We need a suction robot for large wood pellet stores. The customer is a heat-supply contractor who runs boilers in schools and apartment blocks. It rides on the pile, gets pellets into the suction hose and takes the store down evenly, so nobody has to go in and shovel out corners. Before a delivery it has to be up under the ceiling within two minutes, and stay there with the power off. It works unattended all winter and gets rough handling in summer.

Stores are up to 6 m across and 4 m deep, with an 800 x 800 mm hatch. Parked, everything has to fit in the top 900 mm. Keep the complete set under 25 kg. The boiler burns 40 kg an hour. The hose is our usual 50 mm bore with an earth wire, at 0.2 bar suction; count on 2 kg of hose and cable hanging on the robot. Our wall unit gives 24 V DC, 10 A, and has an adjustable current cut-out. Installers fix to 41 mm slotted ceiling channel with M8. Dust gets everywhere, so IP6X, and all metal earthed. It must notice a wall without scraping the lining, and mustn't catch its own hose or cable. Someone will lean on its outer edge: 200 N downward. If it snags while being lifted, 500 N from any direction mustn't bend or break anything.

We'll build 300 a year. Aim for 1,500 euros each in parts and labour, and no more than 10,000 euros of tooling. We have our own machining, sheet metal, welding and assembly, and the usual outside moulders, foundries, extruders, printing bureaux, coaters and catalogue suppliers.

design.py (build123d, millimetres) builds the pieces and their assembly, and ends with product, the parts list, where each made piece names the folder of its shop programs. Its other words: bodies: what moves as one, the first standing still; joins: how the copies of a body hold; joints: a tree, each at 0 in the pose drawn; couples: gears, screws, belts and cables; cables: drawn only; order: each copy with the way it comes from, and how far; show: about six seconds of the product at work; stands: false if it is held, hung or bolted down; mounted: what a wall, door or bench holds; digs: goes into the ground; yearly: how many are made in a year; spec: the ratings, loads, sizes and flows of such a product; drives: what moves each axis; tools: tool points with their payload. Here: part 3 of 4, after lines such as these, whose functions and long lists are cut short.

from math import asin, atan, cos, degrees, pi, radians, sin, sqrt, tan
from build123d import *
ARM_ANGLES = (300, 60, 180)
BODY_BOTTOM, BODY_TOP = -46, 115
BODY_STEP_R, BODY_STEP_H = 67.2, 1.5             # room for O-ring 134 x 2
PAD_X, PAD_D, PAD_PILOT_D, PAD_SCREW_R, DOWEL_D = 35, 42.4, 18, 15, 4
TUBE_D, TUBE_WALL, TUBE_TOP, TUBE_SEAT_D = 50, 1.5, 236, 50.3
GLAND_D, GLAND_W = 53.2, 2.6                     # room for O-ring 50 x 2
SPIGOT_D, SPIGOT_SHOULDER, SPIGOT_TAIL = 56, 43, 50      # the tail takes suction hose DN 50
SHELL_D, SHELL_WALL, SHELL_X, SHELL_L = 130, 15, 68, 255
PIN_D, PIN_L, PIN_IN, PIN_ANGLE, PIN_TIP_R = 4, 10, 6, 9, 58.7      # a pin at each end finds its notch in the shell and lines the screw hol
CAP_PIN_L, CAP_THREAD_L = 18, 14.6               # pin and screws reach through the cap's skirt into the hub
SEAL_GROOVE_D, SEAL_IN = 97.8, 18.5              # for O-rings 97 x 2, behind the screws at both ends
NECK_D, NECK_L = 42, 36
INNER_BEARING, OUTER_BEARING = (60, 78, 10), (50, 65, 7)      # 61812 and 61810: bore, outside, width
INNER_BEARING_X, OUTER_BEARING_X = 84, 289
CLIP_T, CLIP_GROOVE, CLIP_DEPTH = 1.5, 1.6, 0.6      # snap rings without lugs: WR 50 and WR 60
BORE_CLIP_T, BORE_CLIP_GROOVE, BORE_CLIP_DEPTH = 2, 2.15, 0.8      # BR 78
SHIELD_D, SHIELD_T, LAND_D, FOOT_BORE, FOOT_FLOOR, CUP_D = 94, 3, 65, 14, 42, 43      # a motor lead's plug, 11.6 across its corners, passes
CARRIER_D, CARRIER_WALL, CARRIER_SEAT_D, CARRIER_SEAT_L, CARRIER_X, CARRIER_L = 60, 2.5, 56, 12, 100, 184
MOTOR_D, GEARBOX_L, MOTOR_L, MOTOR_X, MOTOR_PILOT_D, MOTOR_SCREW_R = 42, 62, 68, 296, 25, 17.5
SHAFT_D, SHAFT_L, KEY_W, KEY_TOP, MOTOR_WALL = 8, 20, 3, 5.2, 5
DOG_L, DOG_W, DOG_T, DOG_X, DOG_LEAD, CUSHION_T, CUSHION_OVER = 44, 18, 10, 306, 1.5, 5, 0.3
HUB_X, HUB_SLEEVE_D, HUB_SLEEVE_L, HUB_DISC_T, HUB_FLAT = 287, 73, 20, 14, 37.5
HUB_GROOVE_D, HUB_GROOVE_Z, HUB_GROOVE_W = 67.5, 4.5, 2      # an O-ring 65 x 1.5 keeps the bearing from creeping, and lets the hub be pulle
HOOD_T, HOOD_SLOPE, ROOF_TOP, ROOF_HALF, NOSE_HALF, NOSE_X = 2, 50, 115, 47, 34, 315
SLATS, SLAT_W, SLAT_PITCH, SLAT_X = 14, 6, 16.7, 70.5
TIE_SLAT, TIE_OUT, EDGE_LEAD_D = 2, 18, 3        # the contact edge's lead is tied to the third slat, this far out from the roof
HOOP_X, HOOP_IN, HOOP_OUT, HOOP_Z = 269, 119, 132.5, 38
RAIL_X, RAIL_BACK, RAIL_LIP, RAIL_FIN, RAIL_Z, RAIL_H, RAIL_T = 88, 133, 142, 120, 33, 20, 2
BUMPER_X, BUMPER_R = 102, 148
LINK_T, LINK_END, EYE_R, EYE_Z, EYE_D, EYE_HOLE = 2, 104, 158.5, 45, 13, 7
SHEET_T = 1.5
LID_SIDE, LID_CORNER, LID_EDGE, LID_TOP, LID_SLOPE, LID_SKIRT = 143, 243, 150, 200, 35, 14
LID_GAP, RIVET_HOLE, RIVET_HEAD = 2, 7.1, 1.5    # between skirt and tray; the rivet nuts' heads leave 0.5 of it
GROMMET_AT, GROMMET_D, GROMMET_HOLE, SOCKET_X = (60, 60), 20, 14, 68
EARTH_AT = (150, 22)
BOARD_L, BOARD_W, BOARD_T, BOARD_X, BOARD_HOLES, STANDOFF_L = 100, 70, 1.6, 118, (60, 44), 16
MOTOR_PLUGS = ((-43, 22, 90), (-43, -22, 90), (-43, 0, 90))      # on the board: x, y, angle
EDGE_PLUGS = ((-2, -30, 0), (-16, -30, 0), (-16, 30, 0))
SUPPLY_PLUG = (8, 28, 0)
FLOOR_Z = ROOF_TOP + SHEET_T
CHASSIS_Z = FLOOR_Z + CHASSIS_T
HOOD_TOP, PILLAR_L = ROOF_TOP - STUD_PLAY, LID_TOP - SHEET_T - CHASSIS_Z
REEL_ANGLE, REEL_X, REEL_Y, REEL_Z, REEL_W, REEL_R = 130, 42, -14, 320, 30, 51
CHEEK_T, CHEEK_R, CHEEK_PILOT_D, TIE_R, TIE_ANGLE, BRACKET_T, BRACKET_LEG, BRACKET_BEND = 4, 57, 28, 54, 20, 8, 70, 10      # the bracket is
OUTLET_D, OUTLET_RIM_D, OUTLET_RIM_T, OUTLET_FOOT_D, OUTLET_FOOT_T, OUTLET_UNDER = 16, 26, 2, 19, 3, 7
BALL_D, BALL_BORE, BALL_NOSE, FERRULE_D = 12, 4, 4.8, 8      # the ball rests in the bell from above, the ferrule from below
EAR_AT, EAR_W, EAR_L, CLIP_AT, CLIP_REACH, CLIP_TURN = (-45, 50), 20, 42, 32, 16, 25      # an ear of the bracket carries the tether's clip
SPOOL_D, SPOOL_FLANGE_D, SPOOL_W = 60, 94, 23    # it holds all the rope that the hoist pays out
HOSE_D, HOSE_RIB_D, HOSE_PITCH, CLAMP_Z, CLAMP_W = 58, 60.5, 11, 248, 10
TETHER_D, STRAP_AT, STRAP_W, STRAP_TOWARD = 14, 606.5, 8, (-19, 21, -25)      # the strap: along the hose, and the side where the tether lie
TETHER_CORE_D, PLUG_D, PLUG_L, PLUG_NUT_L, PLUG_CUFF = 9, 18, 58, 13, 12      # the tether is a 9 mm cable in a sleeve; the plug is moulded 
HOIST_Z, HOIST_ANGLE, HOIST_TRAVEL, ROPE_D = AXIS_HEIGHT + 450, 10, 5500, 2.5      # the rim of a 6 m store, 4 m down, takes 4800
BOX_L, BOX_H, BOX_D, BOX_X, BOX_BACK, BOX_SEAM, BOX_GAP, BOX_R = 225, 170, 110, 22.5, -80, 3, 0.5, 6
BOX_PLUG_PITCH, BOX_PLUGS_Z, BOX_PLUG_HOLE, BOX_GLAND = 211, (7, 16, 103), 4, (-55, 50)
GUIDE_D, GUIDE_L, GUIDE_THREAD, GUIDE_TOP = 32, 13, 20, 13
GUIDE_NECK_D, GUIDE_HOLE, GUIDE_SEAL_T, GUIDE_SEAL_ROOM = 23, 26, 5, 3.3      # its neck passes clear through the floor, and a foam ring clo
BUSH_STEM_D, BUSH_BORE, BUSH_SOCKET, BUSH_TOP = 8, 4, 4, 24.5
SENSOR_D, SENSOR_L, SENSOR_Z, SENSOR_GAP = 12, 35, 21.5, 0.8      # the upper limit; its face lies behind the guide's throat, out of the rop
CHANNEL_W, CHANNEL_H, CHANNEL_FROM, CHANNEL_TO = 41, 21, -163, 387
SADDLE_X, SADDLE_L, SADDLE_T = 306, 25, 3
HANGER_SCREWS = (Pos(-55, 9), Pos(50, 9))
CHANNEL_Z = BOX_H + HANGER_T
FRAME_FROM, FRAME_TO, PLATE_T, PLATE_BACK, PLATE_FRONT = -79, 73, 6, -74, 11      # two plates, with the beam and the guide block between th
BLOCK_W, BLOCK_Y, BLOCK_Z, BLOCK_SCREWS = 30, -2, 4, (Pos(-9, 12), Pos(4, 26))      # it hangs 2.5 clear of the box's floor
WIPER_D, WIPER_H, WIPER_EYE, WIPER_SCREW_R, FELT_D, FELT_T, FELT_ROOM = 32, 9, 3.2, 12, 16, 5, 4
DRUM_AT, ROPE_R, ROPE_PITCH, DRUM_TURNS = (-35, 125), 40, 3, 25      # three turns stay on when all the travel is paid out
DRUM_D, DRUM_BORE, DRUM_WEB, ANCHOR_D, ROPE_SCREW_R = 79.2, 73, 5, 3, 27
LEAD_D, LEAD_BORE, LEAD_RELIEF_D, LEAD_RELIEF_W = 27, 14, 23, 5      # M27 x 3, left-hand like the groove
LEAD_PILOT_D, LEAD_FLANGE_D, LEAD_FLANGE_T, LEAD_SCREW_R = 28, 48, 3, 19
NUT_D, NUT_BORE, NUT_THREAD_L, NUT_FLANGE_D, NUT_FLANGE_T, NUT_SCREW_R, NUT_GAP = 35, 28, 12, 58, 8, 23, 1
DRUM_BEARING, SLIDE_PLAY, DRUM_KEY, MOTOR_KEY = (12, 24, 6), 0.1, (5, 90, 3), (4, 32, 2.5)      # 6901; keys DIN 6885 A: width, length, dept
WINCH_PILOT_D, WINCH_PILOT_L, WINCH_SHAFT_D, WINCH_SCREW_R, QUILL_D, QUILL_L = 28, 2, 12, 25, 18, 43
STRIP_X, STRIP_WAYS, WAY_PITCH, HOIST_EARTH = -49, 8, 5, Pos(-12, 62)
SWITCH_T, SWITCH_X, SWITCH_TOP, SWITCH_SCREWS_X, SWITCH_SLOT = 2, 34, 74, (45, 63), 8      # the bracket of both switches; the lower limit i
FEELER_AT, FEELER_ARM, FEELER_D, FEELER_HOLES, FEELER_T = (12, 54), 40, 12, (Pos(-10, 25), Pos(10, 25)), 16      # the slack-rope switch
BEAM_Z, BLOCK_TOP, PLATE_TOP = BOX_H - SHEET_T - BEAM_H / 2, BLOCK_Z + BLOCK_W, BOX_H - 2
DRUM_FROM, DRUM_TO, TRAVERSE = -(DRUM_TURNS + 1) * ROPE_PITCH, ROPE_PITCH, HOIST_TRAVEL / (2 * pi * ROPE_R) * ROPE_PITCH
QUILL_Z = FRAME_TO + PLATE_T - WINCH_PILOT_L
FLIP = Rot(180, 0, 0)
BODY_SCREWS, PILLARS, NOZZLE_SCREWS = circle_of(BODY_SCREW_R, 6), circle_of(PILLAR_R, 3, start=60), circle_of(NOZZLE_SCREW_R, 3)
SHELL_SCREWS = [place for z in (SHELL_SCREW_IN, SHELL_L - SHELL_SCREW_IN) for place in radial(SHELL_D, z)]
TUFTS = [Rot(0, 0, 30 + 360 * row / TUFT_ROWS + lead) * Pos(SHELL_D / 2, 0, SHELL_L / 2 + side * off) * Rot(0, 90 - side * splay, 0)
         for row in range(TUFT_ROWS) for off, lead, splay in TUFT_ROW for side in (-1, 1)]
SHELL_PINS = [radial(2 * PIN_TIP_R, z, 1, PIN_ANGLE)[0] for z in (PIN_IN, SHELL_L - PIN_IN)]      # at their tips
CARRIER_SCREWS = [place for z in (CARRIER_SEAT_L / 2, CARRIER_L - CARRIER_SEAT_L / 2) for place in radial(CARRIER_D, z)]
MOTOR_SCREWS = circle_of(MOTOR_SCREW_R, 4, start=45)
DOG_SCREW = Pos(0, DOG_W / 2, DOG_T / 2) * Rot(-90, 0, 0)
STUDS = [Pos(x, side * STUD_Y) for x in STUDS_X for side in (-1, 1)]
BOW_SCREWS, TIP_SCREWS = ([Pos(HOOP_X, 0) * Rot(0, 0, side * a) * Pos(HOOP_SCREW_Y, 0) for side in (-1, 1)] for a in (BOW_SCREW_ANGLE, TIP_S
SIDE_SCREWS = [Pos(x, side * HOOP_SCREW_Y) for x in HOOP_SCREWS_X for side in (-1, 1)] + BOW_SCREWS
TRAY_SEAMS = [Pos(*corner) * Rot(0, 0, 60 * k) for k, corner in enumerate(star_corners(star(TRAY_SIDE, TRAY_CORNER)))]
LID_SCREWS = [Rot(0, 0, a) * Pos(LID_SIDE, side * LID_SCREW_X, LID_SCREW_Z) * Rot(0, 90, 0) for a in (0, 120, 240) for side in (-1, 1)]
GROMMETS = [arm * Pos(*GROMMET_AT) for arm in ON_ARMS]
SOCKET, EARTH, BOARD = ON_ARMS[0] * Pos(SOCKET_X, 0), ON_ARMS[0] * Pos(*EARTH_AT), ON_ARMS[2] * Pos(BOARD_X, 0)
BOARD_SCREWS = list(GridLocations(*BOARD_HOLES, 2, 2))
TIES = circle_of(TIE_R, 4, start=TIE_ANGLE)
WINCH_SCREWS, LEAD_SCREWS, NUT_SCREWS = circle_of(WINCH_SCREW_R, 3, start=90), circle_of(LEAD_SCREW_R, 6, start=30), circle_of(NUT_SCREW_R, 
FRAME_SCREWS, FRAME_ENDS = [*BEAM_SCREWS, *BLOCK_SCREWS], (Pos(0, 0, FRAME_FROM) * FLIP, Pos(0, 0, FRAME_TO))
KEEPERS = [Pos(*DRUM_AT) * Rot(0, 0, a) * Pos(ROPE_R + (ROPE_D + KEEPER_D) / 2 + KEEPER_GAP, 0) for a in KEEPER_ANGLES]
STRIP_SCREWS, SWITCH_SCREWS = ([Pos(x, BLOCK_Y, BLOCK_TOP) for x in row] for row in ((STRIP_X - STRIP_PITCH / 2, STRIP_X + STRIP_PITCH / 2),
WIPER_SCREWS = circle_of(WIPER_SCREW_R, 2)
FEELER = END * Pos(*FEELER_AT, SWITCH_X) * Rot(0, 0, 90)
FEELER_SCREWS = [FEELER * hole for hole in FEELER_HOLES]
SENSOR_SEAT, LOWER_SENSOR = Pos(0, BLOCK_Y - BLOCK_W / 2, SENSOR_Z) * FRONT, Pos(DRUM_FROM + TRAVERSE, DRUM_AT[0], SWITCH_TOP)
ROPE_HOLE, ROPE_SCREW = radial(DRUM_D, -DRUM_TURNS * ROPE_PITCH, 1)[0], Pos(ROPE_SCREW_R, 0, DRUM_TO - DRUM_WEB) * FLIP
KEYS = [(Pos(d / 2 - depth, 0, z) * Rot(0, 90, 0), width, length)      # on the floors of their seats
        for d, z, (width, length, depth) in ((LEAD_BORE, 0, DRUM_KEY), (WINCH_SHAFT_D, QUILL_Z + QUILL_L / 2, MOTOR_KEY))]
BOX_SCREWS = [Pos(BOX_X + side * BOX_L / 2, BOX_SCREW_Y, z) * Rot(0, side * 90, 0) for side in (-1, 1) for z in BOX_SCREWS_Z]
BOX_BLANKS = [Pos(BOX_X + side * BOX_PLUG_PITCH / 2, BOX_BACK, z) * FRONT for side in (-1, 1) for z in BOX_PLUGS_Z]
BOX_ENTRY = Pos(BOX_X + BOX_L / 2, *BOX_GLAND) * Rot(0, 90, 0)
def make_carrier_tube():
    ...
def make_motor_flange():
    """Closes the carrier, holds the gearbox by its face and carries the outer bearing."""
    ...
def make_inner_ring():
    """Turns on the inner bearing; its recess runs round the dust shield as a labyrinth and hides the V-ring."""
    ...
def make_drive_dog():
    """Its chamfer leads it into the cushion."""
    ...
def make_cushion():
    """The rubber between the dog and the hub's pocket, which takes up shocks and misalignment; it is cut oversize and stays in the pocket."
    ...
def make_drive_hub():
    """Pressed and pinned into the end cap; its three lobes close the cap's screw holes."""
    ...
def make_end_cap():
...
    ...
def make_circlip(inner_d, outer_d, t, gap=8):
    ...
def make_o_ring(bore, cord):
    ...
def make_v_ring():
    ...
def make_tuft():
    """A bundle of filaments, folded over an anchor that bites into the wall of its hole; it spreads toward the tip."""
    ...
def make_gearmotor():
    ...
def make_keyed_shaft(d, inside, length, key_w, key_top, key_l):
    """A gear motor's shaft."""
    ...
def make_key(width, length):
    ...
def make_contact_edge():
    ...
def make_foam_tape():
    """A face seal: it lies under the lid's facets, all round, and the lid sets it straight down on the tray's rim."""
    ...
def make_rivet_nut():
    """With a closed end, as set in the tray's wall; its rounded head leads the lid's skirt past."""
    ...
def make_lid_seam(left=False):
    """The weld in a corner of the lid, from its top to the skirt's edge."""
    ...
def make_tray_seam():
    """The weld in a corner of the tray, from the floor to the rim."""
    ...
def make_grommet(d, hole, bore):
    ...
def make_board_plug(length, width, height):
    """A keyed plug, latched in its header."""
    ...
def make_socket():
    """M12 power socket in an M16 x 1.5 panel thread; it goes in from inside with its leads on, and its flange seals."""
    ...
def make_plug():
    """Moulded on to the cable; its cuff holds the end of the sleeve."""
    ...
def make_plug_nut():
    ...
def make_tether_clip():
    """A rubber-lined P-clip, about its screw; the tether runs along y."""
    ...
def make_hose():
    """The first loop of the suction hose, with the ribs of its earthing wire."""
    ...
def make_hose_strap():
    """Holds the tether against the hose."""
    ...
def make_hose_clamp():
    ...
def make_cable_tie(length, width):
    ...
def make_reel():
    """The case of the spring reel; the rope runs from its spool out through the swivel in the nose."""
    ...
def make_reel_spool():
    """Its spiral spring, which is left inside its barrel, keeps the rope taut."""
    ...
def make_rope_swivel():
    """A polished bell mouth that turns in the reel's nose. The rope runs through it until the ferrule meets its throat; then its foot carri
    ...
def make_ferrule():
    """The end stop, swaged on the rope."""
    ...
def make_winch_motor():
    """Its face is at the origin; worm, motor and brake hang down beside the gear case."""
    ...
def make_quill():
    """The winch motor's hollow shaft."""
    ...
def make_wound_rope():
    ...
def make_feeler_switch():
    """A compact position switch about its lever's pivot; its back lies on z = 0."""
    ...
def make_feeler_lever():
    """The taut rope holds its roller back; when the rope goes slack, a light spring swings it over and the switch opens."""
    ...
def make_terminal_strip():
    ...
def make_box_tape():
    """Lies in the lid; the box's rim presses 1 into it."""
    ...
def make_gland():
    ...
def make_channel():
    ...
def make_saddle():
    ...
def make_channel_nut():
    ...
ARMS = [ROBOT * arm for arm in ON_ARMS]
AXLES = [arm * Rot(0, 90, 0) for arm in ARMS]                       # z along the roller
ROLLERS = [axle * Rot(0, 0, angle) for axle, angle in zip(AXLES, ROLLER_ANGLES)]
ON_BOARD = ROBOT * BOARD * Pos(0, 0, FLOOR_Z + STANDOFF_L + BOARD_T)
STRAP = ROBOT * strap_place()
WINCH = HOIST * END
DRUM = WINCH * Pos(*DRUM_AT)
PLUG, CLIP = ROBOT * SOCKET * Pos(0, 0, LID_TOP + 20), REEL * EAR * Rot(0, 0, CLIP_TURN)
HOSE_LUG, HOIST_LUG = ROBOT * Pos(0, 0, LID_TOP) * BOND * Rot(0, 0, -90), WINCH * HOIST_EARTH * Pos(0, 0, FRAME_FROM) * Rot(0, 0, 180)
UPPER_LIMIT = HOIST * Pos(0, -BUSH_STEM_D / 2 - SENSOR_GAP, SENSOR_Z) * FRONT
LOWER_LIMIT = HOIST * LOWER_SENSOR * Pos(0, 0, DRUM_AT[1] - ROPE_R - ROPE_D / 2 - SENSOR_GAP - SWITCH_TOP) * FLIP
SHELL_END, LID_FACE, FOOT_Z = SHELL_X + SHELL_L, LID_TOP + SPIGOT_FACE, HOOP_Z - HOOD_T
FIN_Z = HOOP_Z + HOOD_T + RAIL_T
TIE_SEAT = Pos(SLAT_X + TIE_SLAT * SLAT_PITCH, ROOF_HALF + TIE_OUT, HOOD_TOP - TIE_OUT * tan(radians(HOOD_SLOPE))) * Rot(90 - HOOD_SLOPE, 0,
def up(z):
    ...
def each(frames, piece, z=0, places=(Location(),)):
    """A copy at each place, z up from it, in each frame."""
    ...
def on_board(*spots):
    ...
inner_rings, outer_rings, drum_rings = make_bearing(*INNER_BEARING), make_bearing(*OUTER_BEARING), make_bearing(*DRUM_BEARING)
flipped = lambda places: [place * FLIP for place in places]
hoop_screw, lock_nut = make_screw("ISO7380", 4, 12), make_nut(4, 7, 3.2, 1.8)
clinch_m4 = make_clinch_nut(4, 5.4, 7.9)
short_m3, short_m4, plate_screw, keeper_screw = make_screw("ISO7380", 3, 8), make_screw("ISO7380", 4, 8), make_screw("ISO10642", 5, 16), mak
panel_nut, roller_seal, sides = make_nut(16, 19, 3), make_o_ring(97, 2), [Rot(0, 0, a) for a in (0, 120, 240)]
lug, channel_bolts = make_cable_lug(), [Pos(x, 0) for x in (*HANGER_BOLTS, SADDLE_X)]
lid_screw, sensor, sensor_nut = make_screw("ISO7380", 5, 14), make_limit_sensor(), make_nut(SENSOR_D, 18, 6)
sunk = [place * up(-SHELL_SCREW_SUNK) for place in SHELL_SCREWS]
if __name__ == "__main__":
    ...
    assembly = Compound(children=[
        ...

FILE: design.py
        *each(AXLES, make_carrier_tube(), CARRIER_X),  # Carrier tube
        *each(AXLES, short_m4, CARRIER_X, CARRIER_SCREWS),  # Carrier screw
        *each(AXLES, make_motor_flange(), CARRIER_X + CARRIER_L),  # Motor flange
        *each(AXLES, make_gearmotor(), MOTOR_X),  # Gearmotor
        *each(AXLES, make_screw("ISO10642", 4, 12), MOTOR_X + MOTOR_WALL, MOTOR_SCREWS),  # Motor screw
        *each(AXLES, make_v_ring(), PAD_X + NECK_L + SHIELD_T),  # Lip seal
        *each(AXLES, inner_rings[0], INNER_BEARING_X),  # Inner bearing inner ring
        *each(AXLES, outer_rings[0], OUTER_BEARING_X),  # Outer bearing inner ring
        *each(AXLES, make_circlip(58.8, 63.4, CLIP_T, 5), INNER_BEARING_X + INNER_BEARING[2]),  # Foot circlip
        *each(AXLES, make_circlip(48.8, 53.4, CLIP_T, 5), OUTER_BEARING_X + OUTER_BEARING[2]),  # Flange circlip

        *each(ROLLERS, make_keyed_shaft(SHAFT_D, 14, SHAFT_L, KEY_W, KEY_TOP, 14), MOTOR_X),  # Gearmotor shaft
        *each(ROLLERS, inner_rings[1], INNER_BEARING_X),  # Inner bearing outer ring
        *each(ROLLERS, outer_rings[1], OUTER_BEARING_X),  # Outer bearing outer ring
        *each(ROLLERS, make_circlip(74, 79.6, BORE_CLIP_T), INNER_BEARING_X + INNER_BEARING[2]),  # Ring circlip
        *each(ROLLERS, make_inner_ring(), SHELL_X),  # Inner ring

        *each(ROLLERS, make_drive_dog(), DOG_X),  # Drive dog
        *each(ROLLERS, make_set_screw(4, 5), DOG_X, [DOG_SCREW * up(-0.01)]),  # Dog screw
        *each(ROLLERS, make_cushion(), HUB_X + HUB_SLEEVE_L),  # Cushion
        *each(ROLLERS, make_drive_hub(), HUB_X),  # Drive hub
        *each(ROLLERS, make_o_ring(65, 1.5), HUB_X + HUB_GROOVE_Z + HUB_GROOVE_W / 2),  # Hub O-ring
        *each(ROLLERS, make_end_cap(), SHELL_END),  # End cap
        *each(ROLLERS, roller_seal, SHELL_END - SEAL_IN - GLAND_W / 2),  # Cap O-ring
        *each(ROLLERS, roller_seal, SHELL_X + SEAL_IN + GLAND_W / 2),  # Ring O-ring
        *each(ROLLERS, make_shell(), SHELL_X),  # Roller shell
        *each(ROLLERS, make_screw("ISO10642", 6, 16), SHELL_X, sunk[:3]),  # Shell screw
        *each(ROLLERS, make_screw("ISO10642", 6, 30), SHELL_X, sunk[3:]),  # Cap screw
        *each(ROLLERS, make_dowel(PIN_D, PIN_L), SHELL_X, flipped(SHELL_PINS[:1])),  # Shell pin
        *each(ROLLERS, make_dowel(PIN_D, CAP_PIN_L), SHELL_X, flipped(SHELL_PINS[1:])),  # Cap pin
        *each(ROLLERS, make_tuft(), SHELL_X, TUFTS),  # Tuft

        *each(ARMS, make_hood(), HOOD_TOP - HOOD_T),  # Hood
        *each(ARMS, make_hoop_plate(), HOOP_Z),  # Hoop plate
        *each(ARMS, make_hoop_rail(), RAIL_Z),  # Hoop rail
        *each(ARMS, make_contact_edge(), RAIL_Z),  # Contact edge
        *each(ARMS, make_hoop_link(), FOOT_Z - LINK_T, [Rot(0, 0, 60)]),  # Hoop link
        *each(ARMS, hoop_screw, FOOT_Z, flipped(SIDE_SCREWS[4:])),  # Hoop screw
        *each(ARMS, hoop_screw, FIN_Z, TIP_SCREWS),  # Hoop screw
        *each(ARMS, hoop_screw, FOOT_Z - LINK_T, flipped(SIDE_SCREWS[:2])),  # Hoop screw
        *each(ARMS, make_screw("ISO7380", 4, 14), FOOT_Z - LINK_T, flipped(SIDE_SCREWS[2:4])),  # Link screw
        *each(ARMS, lock_nut, FIN_Z, SIDE_SCREWS[4:]),  # Lock nut
        *each(ARMS, lock_nut, FOOT_Z, flipped(TIP_SCREWS)),  # Lock nut
        *each(ARMS, lock_nut, FIN_Z, [*[up(-RAIL_T) * place for place in SIDE_SCREWS[:2]], *SIDE_SCREWS[2:4]]),  # Lock nut
        *each(ARMS, make_stud(), ROOF_TOP, flipped(STUDS)),  # Hood stud
        *each(ARMS, make_cable_tie(SLAT_W, HOOD_T + EDGE_LEAD_D), 0, [TIE_SEAT * Pos(0, (EDGE_LEAD_D - HOOD_T) / 2)]),  # Cable tie

        ROBOT * up(BODY_TOP - BODY_STEP_H / 2) * make_o_ring(134, 2),  # Body O-ring-1
        ROBOT * up(ROOF_TOP) * make_tray(),  # Tray-1
        ROBOT * up(FLOOR_Z) * make_chassis(),  # Chassis-1
        ROBOT * up(LID_TOP - SHEET_T) * make_lid(),  # Lid-1
        ROBOT * make_foam_tape(),  # Foam tape-1
        *each([ROBOT], make_lid_seam(), 0, sides),  # Right seam
        *each([ROBOT], make_lid_seam(left=True), 0, sides),  # Left seam
        *each([ROBOT], make_tray_seam(), ROOF_TOP, TRAY_SEAMS),  # Tray seam
        *each([ROBOT], make_screw("ISO4762", 5, 20), CHASSIS_Z, BODY_SCREWS),  # Chassis screw
        *each([ROBOT], make_pillar(), CHASSIS_Z, PILLARS),  # Pillar
        *each([ROBOT], make_washer(6.4, 17, 3), FLOOR_Z, flipped(PILLARS)),  # Pillar washer
        *each([ROBOT], make_screw("ISO4762", 6, 20), FLOOR_Z - 3, flipped(PILLARS)),  # Pillar screw
        *each([ROBOT], make_screw("ISO4762", 6, 30), LID_FACE + BRACKET_T, PILLARS),  # Top screw
        *each([ROBOT], make_rivet_nut(), 0, [place * up(-SHEET_T - LID_GAP) for place in LID_SCREWS]),  # Rivet nut
        *each([ROBOT], lid_screw, 0, LID_SCREWS),  # Lid screw
        *each([ROBOT], make_grommet(GROMMET_D, GROMMET_HOLE, 3), ROOF_TOP, GROMMETS),  # Grommet
        *each([ROBOT * BOARD], make_standoff(), FLOOR_Z, BOARD_SCREWS),  # Standoff
        ON_BOARD * up(-BOARD_T) * make_board(),  # Board-1
        *each([ON_BOARD], short_m3, 0, BOARD_SCREWS),  # Board screw
        *each(on_board(*MOTOR_PLUGS), make_board_plug(7.9, 8.5, 16.5)),  # Motor plug
        *each(on_board(*EDGE_PLUGS), make_board_plug(7.4, 5.8, 10)),  # Edge plug
        *each(on_board(SUPPLY_PLUG), make_board_plug(15.8, 8.5, 16.5)),  # Supply plug
        ROBOT * EARTH * up(CHASSIS_Z) * clinch_m4,  # Clinch nut M4-1
        ROBOT * EARTH * up(CHASSIS_Z + 2) * Rot(0, 0, 180) * lug,  # Earth lug-1
        ROBOT * EARTH * up(CHASSIS_Z + 2.8) * make_screw("ISO7380", 4, 5),  # Earth screw-1
        HOSE_LUG * lug,  # Earth lug-2
        HOIST_LUG * lug,  # Earth lug-3
        *each([HOSE_LUG, HOIST_LUG], make_screw("ISO7380", 4, 6), 0.8),  # Bond screw
        ROBOT * SOCKET * up(LID_TOP) * make_socket(),  # Socket-1
        ROBOT * SOCKET * up(LID_TOP) * panel_nut,  # Panel nut-1
        PLUG * make_plug(),  # Tether plug-1
        PLUG * make_plug_nut(),  # Plug nut-1
        CLIP * make_tether_clip(),  # Tether clip-1
        CLIP * up(2) * make_screw("ISO7380", 5, 20),  # Clip screw-1
        CLIP * up(-BRACKET_T) * FLIP * make_nut(5, 8, 4.7, 1.5),  # Clip nut-1
        ROBOT * make_hose(),  # Suction hose-1
        ROBOT * up(CLAMP_Z) * Rot(0, 0, 205) * make_hose_clamp(),  # Hose clamp-1
        STRAP * make_hose_strap(),  # Hose strap-1

        ROBOT * Rot(0, 0, REEL_ANGLE) * up(LID_FACE) * make_reel_bracket(),  # Reel bracket-1
        REEL * up(BRACKET_T) * make_reel(),  # Rope reel-1
        REEL * up(BRACKET_T + REEL_W / 2) * make_reel_spool(),  # Reel spool-1
        REEL * up(BRACKET_T + REEL_W) * make_reel_cheek(),  # Reel cheek-1
        *each([REEL], make_screw("ISO7380", 4, 40), BRACKET_T + REEL_W + CHEEK_T, TIES),  # Tie screw
        SWIVEL * make_rope_swivel(),  # Rope swivel-1
        SWIVEL * up(-in_bell(FERRULE_D)) * make_ferrule(),  # Rope ferrule-1
        BALL * make_reel_ball(),  # Reel ball-1
        BALL * up(SPRING_SEAT) * make_buffer_spring(),  # Buffer spring-1
        HOIST * make_stop_bush(),  # Stop bush-1

        HOIST * up(CHANNEL_Z) * make_channel(),  # Ceiling channel-1
        *each([HOIST], make_channel_nut(), CHANNEL_Z + 7, channel_bolts),  # Channel nut
        *each([HOIST], make_bolt(8, 25, 13, 5.3), BOX_H, flipped(channel_bolts[:2])),  # Hanger bolt
        HOIST * Pos(SADDLE_X, 0, CHANNEL_Z) * make_saddle(),  # Saddle-1
        HOIST * Pos(SADDLE_X, 0, CHANNEL_Z - SADDLE_T) * FLIP * make_bolt(8, 20, 13, 5.3),  # Saddle bolt-1
        HOIST * up(BOX_H) * make_hanger(),  # Hanger-1
        *each([HOIST], make_screw("ISO10642", 8, 25), CHANNEL_Z, HANGER_SCREWS),  # Hanger screw
        HOIST * make_hoist_box(),  # Hoist box-1
        HOIST * make_box_back(),  # Box back-1
        HOIST * make_hoist_lid(),  # Hoist lid-1
        HOIST * make_lid_band(),  # Lid band-1
        HOIST * make_box_tape(),  # Box tape-1
        *each([HOIST], clinch_m4, 0, [place * up(-SHEET_T) * FLIP for place in BOX_SCREWS]),  # Clinch nut M4
        *each([HOIST], make_washer(4.3, 10, BOX_GAP), 0, BOX_SCREWS),  # Box washer
        *each([HOIST], short_m4, 0, [place * up(SHEET_T + BOX_GAP) for place in BOX_SCREWS]),  # Box screw
        *each([HOIST], make_grommet(7.5, BOX_PLUG_HOLE, 0), 0, flipped(BOX_BLANKS)),  # Blanking plug
        HOIST * BOX_ENTRY * make_gland(),  # Gland-1
        HOIST * BOX_ENTRY * up(-SHEET_T) * FLIP * panel_nut,  # Panel nut-2

        HOIST * make_beam(),  # Beam-1
        HOIST * make_guide_block(),  # Guide block-1
        WINCH * up(FRAME_TO) * make_motor_plate(),  # Motor plate-1
        WINCH * up(FRAME_FROM - PLATE_T) * make_outer_plate(),  # Outer plate-1
        *each([WINCH], make_keeper(), 0, KEEPERS),  # Keeper
        *[WINCH * place * end * up(PLATE_T) * plate_screw for end in FRAME_ENDS for place in FRAME_SCREWS],  # Plate screw
        *[WINCH * place * end * up(PLATE_T) * keeper_screw for end in FRAME_ENDS for place in KEEPERS],  # Keeper screw
        DRUM * up(FRAME_TO + PLATE_T) * make_winch_motor(),  # Winch motor-1
        *each([DRUM], make_screw("ISO10642", 6, 16), FRAME_TO, flipped(WINCH_SCREWS)),  # Winch screw
        DRUM * up(QUILL_Z) * make_quill(),  # Winch quill-1
        DRUM * make_winch_shaft(),  # Winch shaft-1
        DRUM * KEYS[0][0] * make_key(*KEYS[0][1:]),  # Drum key-1
        DRUM * KEYS[1][0] * make_key(*KEYS[1][1:]),  # Motor key-1
        DRUM * up(QUILL_Z + QUILL_L) * make_washer(5.3, 15, 2),  # Shaft washer-1
        DRUM * up(QUILL_Z + QUILL_L + 2) * make_screw("ISO7380", 5, 12),  # Shaft screw-1
        DRUM * up(FRAME_FROM - DRUM_BEARING[2]) * drum_rings[0],  # Drum bearing inner ring-1
        DRUM * up(FRAME_FROM - DRUM_BEARING[2]) * drum_rings[1],  # Drum bearing outer ring-1
        DRUM * make_lead_nut(),  # Lead nut-1
        *each([DRUM], keeper_screw, FRAME_FROM - PLATE_T, flipped(NUT_SCREWS)),  # Nut screw
        DRUM * make_drum_hub(),  # Drum hub-1
        DRUM * make_drum(),  # Drum-1
        *each([DRUM], make_screw("ISO10642", 4, 8), DRUM_TO + LEAD_FLANGE_T, LEAD_SCREWS),  # Drum screw
        DRUM * make_wound_rope(),  # Wound rope-1
        DRUM * ROPE_SCREW * up(ROPE_D) * make_washer(4.3, 12, 1.6),  # Rope washer-1
        DRUM * ROPE_SCREW * up(ROPE_D + 1.6) * make_screw("ISO7380", 4, 10),  # Rope screw-1
        HOIST * make_switch_bracket(),  # Switch bracket-1
        *each([HOIST], short_m4, SWITCH_T, SWITCH_SCREWS),  # Bracket screw
        HOIST * FEELER * make_feeler_switch(),  # Feeler switch-1
        HOIST * FEELER * make_feeler_lever(),  # Feeler lever-1
        *each([HOIST], make_screw("ISO4762", 4, 25), 0, [place * FLIP * up(FEELER_T) for place in FEELER_SCREWS]),  # Feeler screw
        *each([HOIST], lock_nut, 0, [place * up(SWITCH_T) for place in FEELER_SCREWS]),  # Lock nut
        UPPER_LIMIT * sensor,  # Limit sensor-1
        HOIST * SENSOR_SEAT * sensor_nut,  # Sensor nut-1
        LOWER_LIMIT * sensor,  # Drum sensor-1
        *each([HOIST * LOWER_SENSOR], sensor_nut, 0, [Location(), up(-SWITCH_T) * FLIP]),  # Sensor nut
        HOIST * Pos(STRIP_X, BLOCK_Y, BLOCK_TOP) * make_terminal_strip(),  # Terminal strip-1
        *each([HOIST], short_m3, 3, STRIP_SCREWS),  # Strip screw
        HOIST * up(BLOCK_TOP - (FELT_T - FELT_ROOM) / 2) * make_washer(ROPE_D - 0.5, FELT_D, FELT_T),  # Rope wiper-1
        HOIST * up(BLOCK_TOP) * make_wiper_cap(),  # Wiper cap-1
        *each([HOIST], make_screw("ISO7380", 3, 14), BLOCK_TOP + WIPER_H, WIPER_SCREWS),  # Wiper screw
        HOIST * up(-(GUIDE_SEAL_T + GUIDE_SEAL_ROOM) / 2) * make_guide_seal(),  # Guide seal-1
        HOIST * make_rope_guide(),  # Rope guide-1
    ])


def at(frame, *point):
    return [round(v, 3) for v in (frame * Pos(*point)).position]


def way(frame, *direction):
    return [round(v, 6) for v in ((frame * Pos(*direction)).position - frame.position).normalized()]


def copies(name, count, first=1):
    return [f"{name}-{first + k}" for k in range(count)]


def of_arm(name, k, count=1, first=1):
    """The copies on arm k."""
    return copies(name, count, first + k * count)


def made(name, material, finish, **words):
    return name, {"folder": name.lower().replace(" ", "_"), "material": material, "finish": finish, **words}


def bought(name, sold_as, finish="stainless steel", **words):
    return name, {"bought": sold_as, "finish": finish, **words}


def thread(place, d, pitch, start, end, male=False):
    return {"male": male, "d": d, "pitch": pitch, "from": at(place, 0, 0, start), "to": at(place, 0, 0, end)}


def via(body, frame, *points):
    """Points of a cable, each (x, y, z) and its direction, in a frame."""
    return [[body, at(frame, *point), way(frame, *direction)] for point, direction in points]


def cable(d, finish, *stretches):
    return {"d": d, "finish": finish, "through": [point for stretch in stretches for point in stretch]}


def put(names, frame=Location(), direction=(0, 0, 1), travel=30):
    return {"put": [names] if isinstance(names, str) else names, "from": way(frame, *direction), "travel": travel}


def put_in(names, frame, places, travel=30):
    """One step for each copy, down its own place's z."""
    return [put(name, frame * place, travel=travel) for name, place in zip(names, places)]


def group(name, steps, *way_in):
    return [{"group": name, "steps": steps}, put("@" + name, *way_in)]


TURNED, SHEET, HERE = "aluminium 6061-T6", "aluminium 5052-H32", Location()
RED, WHITE, GREY, BLACK = "#e01810 paint", "#eeeae8 paint", "#d6d4d0 paint", "#1c1f24 plastic"
X, Y, Z, BACK, BELOW = (1, 0, 0), (0, 1, 0), (0, 0, 1), (-1, 0, 0), (0, 0, -1)
GEARMOTOR = "planetary gear motor 42 mm, 24 V DC 15 W, 3600 rpm, 150:1, with thermal switch and plug"
# Worm and brake hold the drum through keys and screws alone. The wall unit cuts out at 18 N m, which pulls 450 N (500 N at 10 % over); the robot and its hose weigh up to 210 N
WINCH_MOTOR = "self-locking worm gear motor 24 V DC 60 W, 200:1, 15 rpm, stall torque 48 N m, hollow shaft 12, IP65, with spring brake across its terminals"
FEELER_UNIT = "sealed light-action position switch with wide roller lever, 0.5 N, IP67, 30 V DC 3 A"
REEL_UNIT = "spring rope retractor 100 mm, 6 m of travel, 8 to 15 N, with swivelling bell mouth and end stop for 1500 N"
PLUG_UNIT = "M12 power plug, 4 poles and earth, screw-locked, moulded on its 9 mm cable and 14 mm sleeve"
ROLLING = ("Gearmotor shaft", "Inner bearing outer ring", "Outer bearing outer ring", "Ring circlip", "Inner ring", "Drive dog", "Dog screw",
           "Cushion", "Drive hub", "Hub O-ring", "End cap", "Cap O-ring", "Ring O-ring", "Roller shell", "Shell pin", "Cap pin")

PIECES = dict([
    made("Central body", "aluminium A356", "#b9aea0 aluminium"), made("Nozzle", TURNED, "aluminium"),
    made("Suction tube", TURNED, "aluminium"), made("Hose spigot", TURNED, "aluminium"),
    made("Carrier foot", TURNED, "aluminium"), made("Carrier tube", TURNED, "aluminium"), made("Motor flange", TURNED, "aluminium"),
    made("Inner ring", TURNED, "#1c1f24 aluminium"), made("Drive dog", "structural steel S355", "zinc steel"), made("Cushion", "rubber NBR", "black rubber"),
    made("Drive hub", TURNED, "aluminium"), made("End cap", "acetal (POM)", "#4a4850 plastic"), made("Roller shell", "PP", BLACK),      # shells and reel ball are of conductive grades, 10 kOhm cm at most
    made("Hood", SHEET, RED), made("Hoop plate", SHEET, RED), made("Hoop rail", "aluminium 6063-T6", "aluminium"),
    made("Hoop link", "stainless steel 304", "stainless steel"), made("Spigot gasket", "foam", "black rubber"),
    made("Tray", SHEET, RED), made("Lid", SHEET, RED), made("Chassis", TURNED, "aluminium"), made("Pillar", TURNED, "aluminium"),
    made("Board", "FR4", "green plastic"), made("Reel bracket", "structural steel S355", WHITE), made("Reel cheek", SHEET, WHITE),
    made("Buffer spring", "spring steel", "blackened steel"), made("Hoist box", SHEET, GREY), made("Hoist lid", SHEET, GREY),
    made("Beam", TURNED, "aluminium"), made("Motor plate", TURNED, "aluminium"), made("Outer plate", TURNED, "aluminium"),
    made("Drum", TURNED, "aluminium"), made("Guide block", TURNED, "aluminium"), made("Rope guide", "acetal (POM)", "white plastic"),
    made("Stop bush", "stainless steel 303", "stainless steel"), made("Hanger", TURNED, "aluminium"), made("Box back", SHEET, GREY), made("Lid band", SHEET, GREY),
    made("Winch shaft", "steel C45", "steel"), made("Keeper", TURNED, "aluminium"),
    made("Drum hub", TURNED, "aluminium", threads=[thread(HERE, LEAD_D, ROPE_PITCH, DRUM_FROM, DRUM_TO - DRUM_WEB - LEAD_RELIEF_W, True)]),
    made("Lead nut", "acetal (POM)", "white plastic", threads=[thread(HERE, LEAD_D, ROPE_PITCH, DRUM_TO - DRUM_WEB - NUT_GAP, DRUM_TO - DRUM_WEB - NUT_GAP - NUT_THREAD_L)]),
    made("Switch bracket", SHEET, "aluminium"), made("Wiper cap", "acetal (POM)", "white plastic"), made("Guide seal", "foam", "white rubber"), made("Reel ball", "acetal (POM)", BLACK),

    bought("Gearmotor", GEARMOTOR, "zinc steel", grams=720, threads=[thread(place, 4, 0.7, 0, -9) for place in MOTOR_SCREWS]),
    bought("Gearmotor shaft", GEARMOTOR, "steel", grams=15),
    bought("Inner bearing inner ring", "sealed ball bearing 61812-2RS C3, 60 x 78 x 10", "steel", grams=40),
    bought("Inner bearing outer ring", "sealed ball bearing 61812-2RS C3, 60 x 78 x 10", "steel", grams=65),
    bought("Outer bearing inner ring", "sealed ball bearing 61810-2RS, 50 x 65 x 7", "steel", grams=20),
    bought("Outer bearing outer ring", "sealed ball bearing 61810-2RS, 50 x 65 x 7", "steel", grams=32),
    bought("Foot circlip", "snap ring WR 60, 1.5 thick, for a shaft", "blackened steel", material="spring steel", flexible=True),
    bought("Flange circlip", "snap ring WR 50, 1.5 thick, for a shaft", "blackened steel", material="spring steel", flexible=True),
    bought("Ring circlip", "snap ring BR 78, 2 thick, for a bore", "blackened steel", material="spring steel", flexible=True),
    bought("Lip seal", "V-ring seal V-65A", "black rubber", material="rubber NBR"),
    *[bought(f"{name} O-ring", f"ORING {size}", "black rubber") for name, size in (("Cap", "97x2"), ("Ring", "97x2"), ("Hub", "65x1.5"), ("Tube", "50x2"), ("Body", "134x2"))],
    bought("Tuft", "bristle tuft of 0.6 mm PA6 filament with stainless anchor", "#f2f4f5 plastic", material="PA6", grams=1.25),
    bought("Contact edge", "switching edge 16 mm, EPDM, with 8k2 end resistor and M8 plug", "#d4141c rubber", material="rubber EPDM"),
    bought("Foam tape", "self-adhesive EPDM foam tape 12 x 4", "black rubber", material="foam"),
    bought("Box tape", "self-adhesive EPDM foam tape 6 x 3", "black rubber", material="foam"),
    *[bought(name, "TIG filler AlMg5, laid as a weld bead", RED, material=SHEET) for name in ("Left seam", "Right seam", "Tray seam")],
    bought("Hose strap", "cable tie 8 mm", "black plastic", material="PA6", flexible=True),
    bought("Grommet", "split sealing grommet for a 14 mm hole and 3 mm cable", "black rubber", material="rubber EPDM"),
    bought("Blanking plug", "blanking plug for a 4 mm hole", "black rubber", material="rubber EPDM"),
    bought("Cable tie", "cable tie 3.5 mm", "black plastic", material="PA6", flexible=True),
    bought("Motor plug", "JST VH 2-way plug and header, 10 A", "white plastic", material="PA6"),
    bought("Supply plug", "JST VH 4-way plug and header, 10 A", "white plastic", material="PA6"),
    bought("Edge plug", "JST XH 2-way plug and header, 3 A", "white plastic", material="PA6"),
    bought("Earth lug", "ring terminal M4, 1.5 mm2", "tin", material="copper"),
    bought("Socket", "M12 power panel socket for rear mounting, with seal, 4 poles and earth, 63 V 16 A", "nickel", grams=25,
           threads=[thread(HERE, 16, 1.5, -SHEET_T, 7, True), thread(HERE, 12, 1, 20, 29, True)]),
    bought("Tether plug", PLUG_UNIT, BLACK, grams=22), bought("Plug nut", PLUG_UNIT, "nickel", grams=8, threads=[thread(HERE, 12, 1, 0, 9)]),
    bought("Tether clip", "rubber-lined P-clip DIN 3016, 14 x 15", "black rubber", grams=9),
    bought("Panel nut", "gland lock nut M16 x 1.5", "nickel", material="brass C360", threads=[thread(HERE, 16, 1.5, 0, 3)]),
    bought("Suction hose", "polyurethane spiral hose DN 50 with earthing wire", "#c4ab98 plastic", material="TPU", grams=420),
    bought("Hose clamp", "bolt hose clamp 56-59 mm", "zinc steel", grams=45),
    bought("Rope reel", REEL_UNIT, WHITE, grams=200), bought("Reel spool", REEL_UNIT, "white plastic", grams=180),
    bought("Rope swivel", REEL_UNIT, grams=26), bought("Rope ferrule", REEL_UNIT, grams=2),
    bought("Ceiling channel", "slotted strut channel 41 x 21 x 1.5, 550 long", "zinc steel", material="galvanised steel DX51D"),
    bought("Saddle", "saddle plate for 41 mm strut channel", "zinc steel", material="mild steel S235"),
    bought("Channel nut", "strut channel spring nut M8", "zinc steel", material="mild steel S235", threads=[thread(HERE, 8, 1.25, 0, 8)]),
    bought("Winch motor", WINCH_MOTOR, "blackened steel", grams=1300, threads=[thread(place, 6, 1, 0, 12) for place in WINCH_SCREWS]),
    bought("Winch quill", WINCH_MOTOR, "steel", grams=50),
    bought("Drum key", "parallel key DIN 6885 A, 5 x 5 x 90", "steel", material="steel C45"), bought("Motor key", "parallel key DIN 6885 A, 4 x 4 x 32", "steel", material="steel C45"),
    bought("Drum bearing inner ring", "BEARING 6901", "steel"), bought("Drum bearing outer ring", "BEARING 6901", "steel"),
    bought("Wound rope", "braided HMPE rope 2.5 mm, breaks at 5 kN, 6.6 m", "black plastic", material="HDPE", grams=26),
    bought("Limit sensor", "inductive sensor M12 x 1, flush, 4 mm, PNP normally closed, 200 mA, IP67", "nickel", grams=20, threads=[thread(HERE, SENSOR_D, 1, 0, SENSOR_L, True)]),
    bought("Drum sensor", "inductive sensor M12 x 1, flush, 4 mm on all metals, PNP normally open, 200 mA, IP67", "nickel", grams=20, threads=[thread(HERE, SENSOR_D, 1, 0, SENSOR_L, True)]),
    bought("Rope wiper", "felt washer 2 x 16 x 5", "grey felt", material="felt"),
    bought("Feeler switch", FEELER_UNIT, "zinc steel", grams=95), bought("Feeler lever", FEELER_UNIT, "zinc steel", grams=15),
    bought("Terminal strip", f"terminal strip, {STRIP_WAYS} ways, 10 A", "white plastic", material="PA6"),
    bought("Gland", "GLAND M16", "black plastic"), bought("Sensor nut", "ISO4035 M12x1", "nickel"), bought("Dowel", "ISO2338 4x10", "steel"),
    bought("Hood stud", "low-head shoulder screw M5 x 8, shoulder 9 x 2.5", material="stainless steel 304", threads=[thread(HERE, 5, 0.8, 0, -8, True)]),
    bought("Rivet nut", "closed-end rivet nut M5, flat head 10 x 1.5, for a 7.1 hole", "aluminium", material=SHEET, set=True, threads=[thread(HERE, 5, 0.8, -3, -12.5)]),
    bought("Shell pin", "spring pin ISO 8752, 4 x 10", material="stainless spring steel 301"), bought("Cap pin", "spring pin ISO 8752, 4 x 18", material="stainless spring steel 301"),
    bought("Shaft washer", "thick washer DIN 7349, 5.3 x 15 x 2", material="stainless steel 304"),
    bought("Rope washer", "thick washer DIN 7349, 4.3 x 12 x 1.6", material="stainless steel 304"),
    bought("Pillar washer", "thick washer DIN 7349, 6.4 x 17 x 3", material="stainless steel 304"),

    bought("Box washer", "self-adhesive nylon washer 4.3 x 10 x 0.5", "white plastic", material="PA6"),
    # Every screw that has no lock nut is set with medium thread-locker
    bought("Lid screw", "ISO7380 M5x14", "blackened steel"), bought("Lock nut", "ISO10511 M4"), bought("Clip nut", "ISO7040 M5"), bought("Standoff", "STANDOFF M3x16"),
    bought("Clinch nut M4", "CLINCH M4"), bought("Hanger bolt", "ISO4017 M8x25", "zinc steel"),
    bought("Saddle bolt", "ISO4017 M8x20", "zinc steel"), bought("Plate screw", "ISO10642 M5x16", "zinc steel"),      # the plate screws are class 10.9
    *[bought(name, size) for name, size in (
        ("Nozzle screw", "ISO7380 M3x8"), ("Foot screw", "ISO4762 M5x50"), ("Carrier screw", "ISO7380 M4x8"), ("Motor screw", "ISO10642 M4x12"),
        ("Dog screw", "ISO4026 M4x5"), ("Shell screw", "ISO10642 M6x16"), ("Hoop screw", "ISO7380 M4x12"), ("Link screw", "ISO7380 M4x14"),
        ("Chassis screw", "ISO4762 M5x20"), ("Pillar screw", "ISO4762 M6x20"), ("Top screw", "ISO4762 M6x30"), ("Board screw", "ISO7380 M3x8"),
        ("Earth screw", "ISO7380 M4x5"), ("Tie screw", "ISO7380 M4x40"), ("Box screw", "ISO7380 M4x8"), ("Cap screw", "ISO10642 M6x30"),
        ("Winch screw", "ISO10642 M6x16"), ("Rope screw", "ISO7380 M4x10"), ("Drum screw", "ISO10642 M4x8"), ("Strip screw", "ISO7380 M3x8"),
        ("Hanger screw", "ISO10642 M8x25"), ("Bond screw", "ISO7380 M4x6"), ("Feeler screw", "ISO4762 M4x25"), ("Keeper screw", "ISO10642 M4x14"),
        ("Nut screw", "ISO10642 M4x14"), ("Shaft screw", "ISO7380 M5x12"), ("Bracket screw", "ISO7380 M4x8"), ("Wiper screw", "ISO7380 M3x14"), ("Clip screw", "ISO7380 M5x20"))],
])

TUFT_COUNT, ARM_NUMBERS = len(TUFTS), range(len(ARM_ANGLES))
HOIST_COPIES = [
    *[f"{name}-1" for name in ("Ceiling channel", "Saddle", "Saddle bolt", "Hanger", "Hoist box", "Box back", "Hoist lid", "Lid band", "Box tape", "Gland", "Motor plate", "Outer plate",
                               "Beam", "Winch motor", "Drum bearing outer ring", "Lead nut", "Switch bracket", "Feeler switch", "Feeler lever", "Terminal strip", "Guide block",
                               "Limit sensor", "Drum sensor", "Rope wiper", "Wiper cap", "Guide seal", "Rope guide")],
    "Panel nut-2", "Earth lug-3", "Bond screw-2", *copies("Clinch nut M4", 4, 2), *copies("Lock nut", 2, 31),
    *[copy for name, count in (("Channel nut", 3), ("Hanger bolt", 2), ("Hanger screw", 2), ("Box washer", 4), ("Box screw", 4), ("Blanking plug", 6), ("Keeper", 3),
                               ("Keeper screw", 6), ("Plate screw", 8), ("Winch screw", 3), ("Nut screw", 3), ("Bracket screw", 2), ("Feeler screw", 2), ("Sensor nut", 3),
                               ("Strip screw", 2), ("Wiper screw", 2))
      for copy in copies(name, count)]]
SHAFT_COPIES = [f"{name}-1" for name in ("Winch shaft", "Winch quill", "Drum key", "Motor key", "Shaft washer", "Shaft screw", "Drum bearing inner ring")]
DRUM_COPIES = [*[f"{name}-1" for name in ("Drum", "Drum hub", "Wound rope", "Rope washer", "Rope screw")], *copies("Drum screw", 6)]
ROBOT_COPIES = [copy for count, names in (
    (1, ("Central body", "Nozzle", "Suction tube", "Hose spigot", "Spigot gasket", "Body O-ring", "Tray", "Chassis", "Lid", "Foam tape", "Board", "Supply plug", "Clinch nut M4",
         "Bond screw", "Earth screw", "Socket", "Panel nut", "Tether plug", "Plug nut", "Tether clip", "Clip screw", "Clip nut", "Suction hose", "Hose clamp", "Hose strap",
         "Reel bracket", "Rope reel", "Reel cheek")),
    (2, ("Tube O-ring", "Earth lug")), (4, ("Standoff", "Board screw", "Tie screw")), (6, ("Chassis screw", "Lid screw", "Rivet nut", "Link screw", "Tray seam")),
    (3, ("Nozzle screw", "Carrier foot", "Dowel", "Carrier tube", "Motor flange", "Gearmotor", "Lip seal", "Inner bearing inner ring", "Outer bearing inner ring",
         "Foot circlip", "Flange circlip", "Hood", "Hoop plate", "Hoop rail", "Contact edge", "Hoop link", "Cable tie", "Pillar", "Pillar washer", "Pillar screw", "Top screw",
         "Grommet", "Motor plug", "Edge plug", "Left seam", "Right seam")),
    (12, ("Foot screw", "Motor screw", "Hood stud")), (18, ("Carrier screw",)), (24, ("Hoop screw",)), (30, ("Lock nut",)))
    for name in names for copy in copies(name, count)]


def arm_joins(k):
    one = lambda name: f"{name}-{k + 1}"
    pairs = (("Dowel", "Central body", "press"), ("Inner bearing outer ring", "Inner ring", "press"), ("Lip seal", "Carrier foot", "press"),
             ("Outer bearing outer ring", "Hub O-ring", "press"), ("Cushion", "Drive hub", "press"), ("Drive hub", "End cap", "press"),
             ("Shell pin", "Inner ring", "press"), ("Cap pin", "Drive hub", "press"), ("Contact edge", "Hoop rail", "snap"), ("Cable tie", "Hood", "tie"))
    return [[one(a), "Central body-1" if b == "Central body" else one(b), how] for a, b, how in pairs] + [
        [tuft, one("Roller shell"), "press"] for tuft in of_arm("Tuft", k, TUFT_COUNT)]      # each also has its anchor in the hole's wall


LID_SEAMS = [*copies("Left seam", 3), *copies("Right seam", 3)]
JOINS = [
    *[join for k in ARM_NUMBERS for join in arm_joins(k)],
    *[[nut, "Chassis-1", "press"] for nut in (*copies("Standoff", 4), "Clinch nut M4-1")],
    *[[nut, "Tray-1", "stake"] for nut in copies("Rivet nut", 6)], *[[grommet, "Tray-1", "snap"] for grommet in copies("Grommet", 3)],
    *[[plug, "Board-1", "solder"] for plug in (*copies("Motor plug", 3), *copies("Edge plug", 3), "Supply plug-1")],
    ["Foam tape-1", "Lid-1", "glue"], ["Suction hose-1", "Hose spigot-1", "press"], ["Hose clamp-1", "Suction hose-1", "clamp"],
    *[[bead, "Lid-1", "weld"] for bead in LID_SEAMS], *[[bead, "Tray-1", "weld"] for bead in copies("Tray seam", 6)], ["Hose strap-1", "Suction hose-1", "tie"],
    ["Buffer spring-1", "Reel ball-1", "press"], ["Buffer spring-1", "Stop bush-1", "press"], ["Wound rope-1", "Drum-1", "linked"],
    ["Box back-1", "Hoist box-1", "weld"], ["Lid band-1", "Hoist lid-1", "weld"], ["Box tape-1", "Hoist lid-1", "glue"],      # TIG, dressed before coating
    *[[nut, "Hoist box-1", "press"] for nut in copies("Clinch nut M4", 4, 2)], *[[plug, "Box back-1", "snap"] for plug in copies("Blanking plug", 6)],
    *[[washer, "Hoist box-1", "glue"] for washer in copies("Box washer", 4)],
    *[[name, "Winch shaft-1", "press"] for name in ("Drum bearing inner ring-1", "Drum key-1", "Motor key-1")],
]

CLEAR_TURN = 420                                 # of the drum, until the hose hangs clear under the hoist
JOINTS = [
    {"name": "drum", "type": "hinge", "on": "hoist", "moves": "winch shaft", "at": at(DRUM, 0, 0, 0), "axis": way(DRUM, *BELOW)},
    {"name": "traverse", "type": "slide", "on": "winch shaft", "moves": "drum", "at": at(DRUM, 0, 0, 0), "axis": way(DRUM, *Z), "range": [0, round(TRAVERSE, 2)]},
    {"name": "lower", "type": "cord", "on": "hoist", "moves": "rope end", "at": at(HOIST, 0, 0, -GUIDE_L), "axis": BELOW, "range": [0, HOIST_TRAVEL]},
    {"name": "swing", "type": "hinge", "on": "rope end", "moves": "swivel", "at": at(BALL, 0, 0, 0), "axis": Y, "slack": True, "after": {"drum": CLEAR_TURN}},
    {"name": "yaw", "type": "hinge", "on": "swivel", "moves": "robot", "at": at(SWIVEL, 0, 0, 0), "axis": way(SWIVEL, *Z), "after": {"drum": CLEAR_TURN}},
    *[{"name": f"roller {k + 1}", "type": "hinge", "on": "robot", "moves": f"roller {k + 1}", "at": at(AXLES[k], 0, 0, INNER_BEARING_X), "axis": way(AXLES[k], *Z)}
      for k in ARM_NUMBERS],
    {"name": "reel", "type": "hinge", "on": "robot", "moves": "spool", "at": at(REEL, 0, 0, BRACKET_T + REEL_W / 2), "axis": way(REEL, *Z)},
]


def motor_lead(k, bearing):
    """From the motor's plug through a slack coil and the hollow foot, up beside the suction tube, out at this bearing from the board, and down into its plug."""
    x, y, _ = MOTOR_PLUGS[k]
    rise, plug_top = TUBE_D / 2 + 2.25, FLOOR_Z + STANDOFF_L + BOARD_T + 16.5
    start = (ARM_ANGLES[k] - ARM_ANGLES[2] + 180) % 360 - 180
    swirl = [via("robot", ARMS[2] * Rot(0, 0, start + (bearing - start) * part), ((TUBE_D / 2 + 3.5, 0, z), (0, slope * (bearing - start) / 100, 1)))
             for part, z, slope in ((0, 45, 0), (0.5, 82, 1), (1, 120, 0), (1, plug_top, 0))]
    back = MOTOR_X - GEARBOX_L - MOTOR_L - 9
    coil = [via("robot", ARMS[k] * Rot(90 * n, 0, 0), ((back - 15 - 4.5 * n, 17, 0), (-0.2, 0, 1))) for n in range(1, 7)]
    coil.append(via("robot", ARMS[k], ((back - 55, -3, -14), (-1, 1, 0))))
    return cable(3, "black rubber", via("robot", ARMS[k], ((back, 13, 0), BACK)), *coil,
                 via("robot", ARMS[k], ((PAD_X + FOOT_FLOOR, 0, -1), BACK), ((rise + 13, 0, -3), BACK), ((rise, 0, 10), Z), ((rise, 0, 28), Z)),
                 *swirl, via("robot", ARMS[2], ((BOARD_X + x, y, plug_top), BELOW)))


def edge_lead(k, *over):
    """From the contact edge up its slat and through the tie, across to the grommet, and over these points to its plug."""
    x, y, _ = EDGE_PLUGS[k]
    return cable(EDGE_LEAD_D, "light grey rubber",
                 via("robot", ARMS[k], ((BUMPER_X, BUMPER_R - 3, RAIL_Z + 10), BACK), ((85, 141, 57), (-0.2, -0.7, 1)), ((97, 114, 66), (0.4, -1, -0.2))),
                 via("robot", ARMS[k] * TIE_SEAT, *[((0, EDGE_LEAD_D / 2, along), Z) for along in (-24, 2)]),
                 via("robot", ARMS[k], ((96, 58, 105), (-1, -0.2, 0.4)), ((68, 61, 101), (-1, 0, 0.4)), ((*GROMMET_AT, ROOF_TOP - 2), Z), ((*GROMMET_AT, ROOF_TOP + 8), Z)),
                 via("robot", ARMS[2], *over, ((BOARD_X + x, y, FLOOR_Z + STANDOFF_L + BOARD_T + 10), BELOW)))


def to_strip(x):
    """The end of a lead in the hoist, which comes to the terminal strip from behind."""
    return via("hoist", HOIST, ((STRIP_X + x, BLOCK_Y - 9, BLOCK_TOP + 7), Y))


# Supply: 24 V DC 10 A (15 A for 5 s) from the wall unit; its isolator and the boiler's emergency switch drop a contactor that cuts all drives.
#   Its switch for run, off and lift feeds either the rollers (6.7 A at most) or the winch (1.5 A to lift, 7.5 A to start), never both.
#   Tether, 2 x 1.5 mm2 + RS-485 pair + earth, on an 8 A electronic breaker in the wall unit, which trips before the fuses in the robot: tether plug,
#   socket, supply plug J1, fuse F1, 10 A. The clip on the reel's bracket takes its pull and its bending, with a slack bow down to the plug.
#   24 V: three DRV8870 bridges, each limited to 2.2 A and behind its own fuse (F2 to F4, 3 A fast), feed the gearmotors (0.9 A rated) by the motor
#   leads, J2 to J4; the shunts tell a stall.
#   3.3 V 1 A from the converter on the board: controller, six-axis inertial sensor, compass, bus driver, and the three contact edges on J5 to J7.
#   The RS-485 pair passes a TVS array (D2, SM712) at the supply plug before it reaches the bus driver.
#   Earth: socket to the lug on the bare chassis. From there: body and nozzle; pillars, whose bare necks carry the spigot, and the lug on the spigot,
#   which takes the bared end of the hose's wire; hood studs, on which the guards hang by bare lands.
#   Hoods, hoop plates, lid, tray, reel bracket, reel cheek and hoist box with its lid have bare lands under their screws.
#   The hose clamp still needs a lead to the spigot's earth screw.
#   Hoist: its own cable, 7 x 1 mm2, to the terminal strip and the earth lug on the winch's frame. Two cores feed the winch motor and its brake from the
#   wall unit's reversing relays (16 A, fuse 4 A slow); a current relay drops them at 2.8 A, 18 N m, once the motor has started, and the brake falls in.
#   Two cores feed the sensors, and two bring back "may raise" and "may lower"; a broken wire stops the winch.
#   The strip has a way for each of the seven cores, and the eighth joins the drum sensor's output to the feeler switch.
#   Raising ends when the limit sensor sees the stop bush's stem, 3 mm before its flange seats; the buffer spring takes the run-on. The rope can't trip it.
#   Lowering ends when the drum's end has passed the drum sensor, with three turns left on, or when the feeler switch, in series with it, finds the rope slack.
#   A run of over 150 s drops the contactor.
CABLES = [
    *[motor_lead(k, bearing) for k, bearing in zip(ARM_NUMBERS, (55, -50, 32))],
    edge_lead(0, ((-62, -45, 150), (0.6, -1, 0)), ((20, -66, 160), X), ((90, -50, 162), (1, 0.5, 0))),
    edge_lead(1, ((55, -66, 148), (1, 0.6, 0.4))), edge_lead(2, ((82, 44, 153), (1, -0.7, 0))),
    cable(6, "black rubber", via("robot", ROBOT * SOCKET, ((0, 0, LID_TOP - 10), BELOW)),
          via("robot", ARMS[2], ((-27, 85, 154), (0.5, 1, -0.4)), ((18, 106, 150), (1, -0.1, 0.1)), ((88, 55, 175), (1, -0.7, 0.2)), ((BOARD_X + SUPPLY_PLUG[0], SUPPLY_PLUG[1], FLOOR_Z + STANDOFF_L + BOARD_T + 16.5), BELOW))),
    cable(2.5, "green rubber", via("robot", ARMS[0], ((SOCKET_X + 5, 0, LID_TOP - 10), BELOW), ((95, -32, 160), (1, -0.6, -0.3)), ((160, -10, 150), (0.3, 1, 0)),
                                   ((128, 48, 149), (-1, 0, -0.2)), ((110, 33, 139), (0, -1, -0.5)), ((EARTH_AT[0] - 16, EARTH_AT[1], CHASSIS_Z + 4.2), X))),
    cable(1.2, "copper", via("robot", ROBOT, ((-4, -27.5, LID_TOP + SPIGOT_SHOULDER + 1), BELOW), ((6, -34, 232), (1, -0.5, -1))), via("robot", HOSE_LUG, ((26, -2, 13), (-0.3, 0.5, -1)), ((16, 0, 2.2), BACK))),
    cable(TETHER_CORE_D, "black rubber", via("robot", PLUG, ((0, 0, PLUG_NUT_L + 14), Z), ((0, 0, PLUG_L - PLUG_CUFF), Z))),
    cable(TETHER_D, "black rubber", via("robot", PLUG, ((0, 0, PLUG_L - PLUG_CUFF), Z), ((0, 0, PLUG_L), Z)), via("robot", ROBOT, ((53, -25, 328), (0.4, 1, 0.3))),
          via("robot", CLIP, *[((CLIP_REACH, along, TETHER_D / 2 + 2), Y) for along in (-8, 8)]),
          via("robot", ROBOT, ((34, 65, 443), (0.2, 0.7, 1)), ((86, 121, 477), (1, 0.5, 0))),
          via("robot", STRAP, *[(((HOSE_RIB_D + TETHER_D) / 2, 0, along), Z) for along in (-80, 0, 90)])),
    cable(ROPE_D, "black plastic", via("hoist", HOIST, ((0, DRUM_AT[0] + ROPE_R, DRUM_AT[1]), BELOW), ((0, 0, BLOCK_TOP + WIPER_H), BELOW), ((0, 0, -GUIDE_L), BELOW)),
          via("rope end", BALL, ((0, 0, SPRING_SEAT + BUSH_SOCKET), BELOW), ((0, 0, 0), BELOW)), via("swivel", SWIVEL, ((0, 0, -OUTLET_UNDER), BELOW), ((0, 0, -OUTLET_UNDER - 4), BELOW)),
          via("robot", REEL * up(BRACKET_T + REEL_W / 2), ((SPOOL_D / 2, -9, 0), (-0.4, -1, 0)))),
    cable(7, "black rubber", via("hoist", HOIST, ((454, -27, CHANNEL_Z + CHANNEL_H - 4), BACK), ((350, -45, 150), (-1, -0.1, -0.8)), ((240, -52, 73), (-1, 0, -0.4)),
                                 ((BOX_X + BOX_L / 2 + 27, *BOX_GLAND), BACK), ((BOX_X + BOX_L / 2 - 10, *BOX_GLAND), BACK), ((50, -68, 44), BACK), ((-15, -68, 41), BACK)),
          to_strip(-7)),
    cable(2.5, "green rubber", via("hoist", HOIST_LUG, ((16, 0, 2.2), X)), via("hoist", HOIST, ((-71, -40, 51), (0.6, 0, -1))), to_strip(-13)),
    cable(5, "black rubber", via("hoist", HOIST, ((104.5, -30, 30), (0, -1, 0)), ((78, -58, 22), BACK), ((-18, -62, 20), BACK)), to_strip(0)),
    cable(3, "grey rubber", via("hoist", UPPER_LIMIT, ((0, 0, SENSOR_L), Z)), via("hoist", HOIST, ((-15, -55, 27), (-1, 0, 0.4))), to_strip(5)),
    cable(3, "grey rubber", via("hoist", LOWER_LIMIT, ((0, 0, SENSOR_L), Z)), via("hoist", HOIST, ((-25, -32, 35), (-1, 0.3, 0))), to_strip(13)),
    cable(3, "grey rubber", via("hoist", HOIST * FEELER, ((0, 58, -FEELER_T / 2), Y)), via("hoist", HOIST, ((10, -62, 54), BACK), ((-24, -52, 52), (-1, 0.7, -0.2))), to_strip(9)),
]


def brush_steps(k):
    """The tufts go in one hole after another; the six in line share a direction."""
    ways = {}
    for name, place in zip(of_arm("Tuft", k, TUFT_COUNT), TUFTS):
        ways.setdefault(tuple(way(ROLLERS[k] * place, *Z)), []).append(name)
    return [put(f"Roller shell-{k + 1}"), *[{"put": names, "from": list(direction), "travel": 10} for direction, names in ways.items()]]


def drive_steps(k):
    """The motor's lead goes through the foot with its plug on, and up through the body, which is still empty."""
    axle, roller, one = AXLES[k], ROLLERS[k], lambda name: f"{name}-{k + 1}"
    carrier_screws = of_arm("Carrier screw", k, 6)
    return [
        put(one("Dowel"), axle), put(one("Carrier foot"), axle), put(of_arm("Foot screw", k, 4), axle, Z, 90), put(one("Lip seal"), axle, Z, 45),
        *group(f"inner bearing {k + 1}", [put(one("Inner ring")), put(one("Shell pin"), roller * SHELL_PINS[0]), put(one("Ring O-ring"), axle),
                                          put([one("Inner bearing inner ring"), one("Inner bearing outer ring")], axle), put(one("Ring circlip"), axle)], axle, Z, 50),
        put(one("Foot circlip"), axle),
        *group(f"motor {k + 1}", [
            put(one("Motor flange")), put([one("Outer bearing inner ring"), one("Outer bearing outer ring")], axle), put(one("Flange circlip"), axle),
            put([one("Gearmotor"), one("Gearmotor shaft")], axle, BELOW, 50), put(of_arm("Motor screw", k, 4), axle), put(one("Drive dog"), axle),
            put(one("Dog screw"), roller * DOG_SCREW), put(one("Carrier tube"), axle, BELOW, 125), *put_in(carrier_screws[3:], axle, CARRIER_SCREWS[3:])], axle),
        *put_in(carrier_screws[:3], axle, CARRIER_SCREWS[:3]),
        *group(f"brush {k + 1}", brush_steps(k), axle, Z, 260),
        *group(f"hub {k + 1}", [put(one("End cap")), put(one("Cap O-ring"), axle, BELOW), put(one("Drive hub"), axle, BELOW), put(one("Cap pin"), roller * SHELL_PINS[1]),
                                put(one("Cushion"), axle, BELOW), put(one("Hub O-ring"), axle, BELOW)], axle, Z, 45),
        *put_in([*of_arm("Shell screw", k, 3), *of_arm("Cap screw", k, 3)], roller, SHELL_SCREWS, 35)]
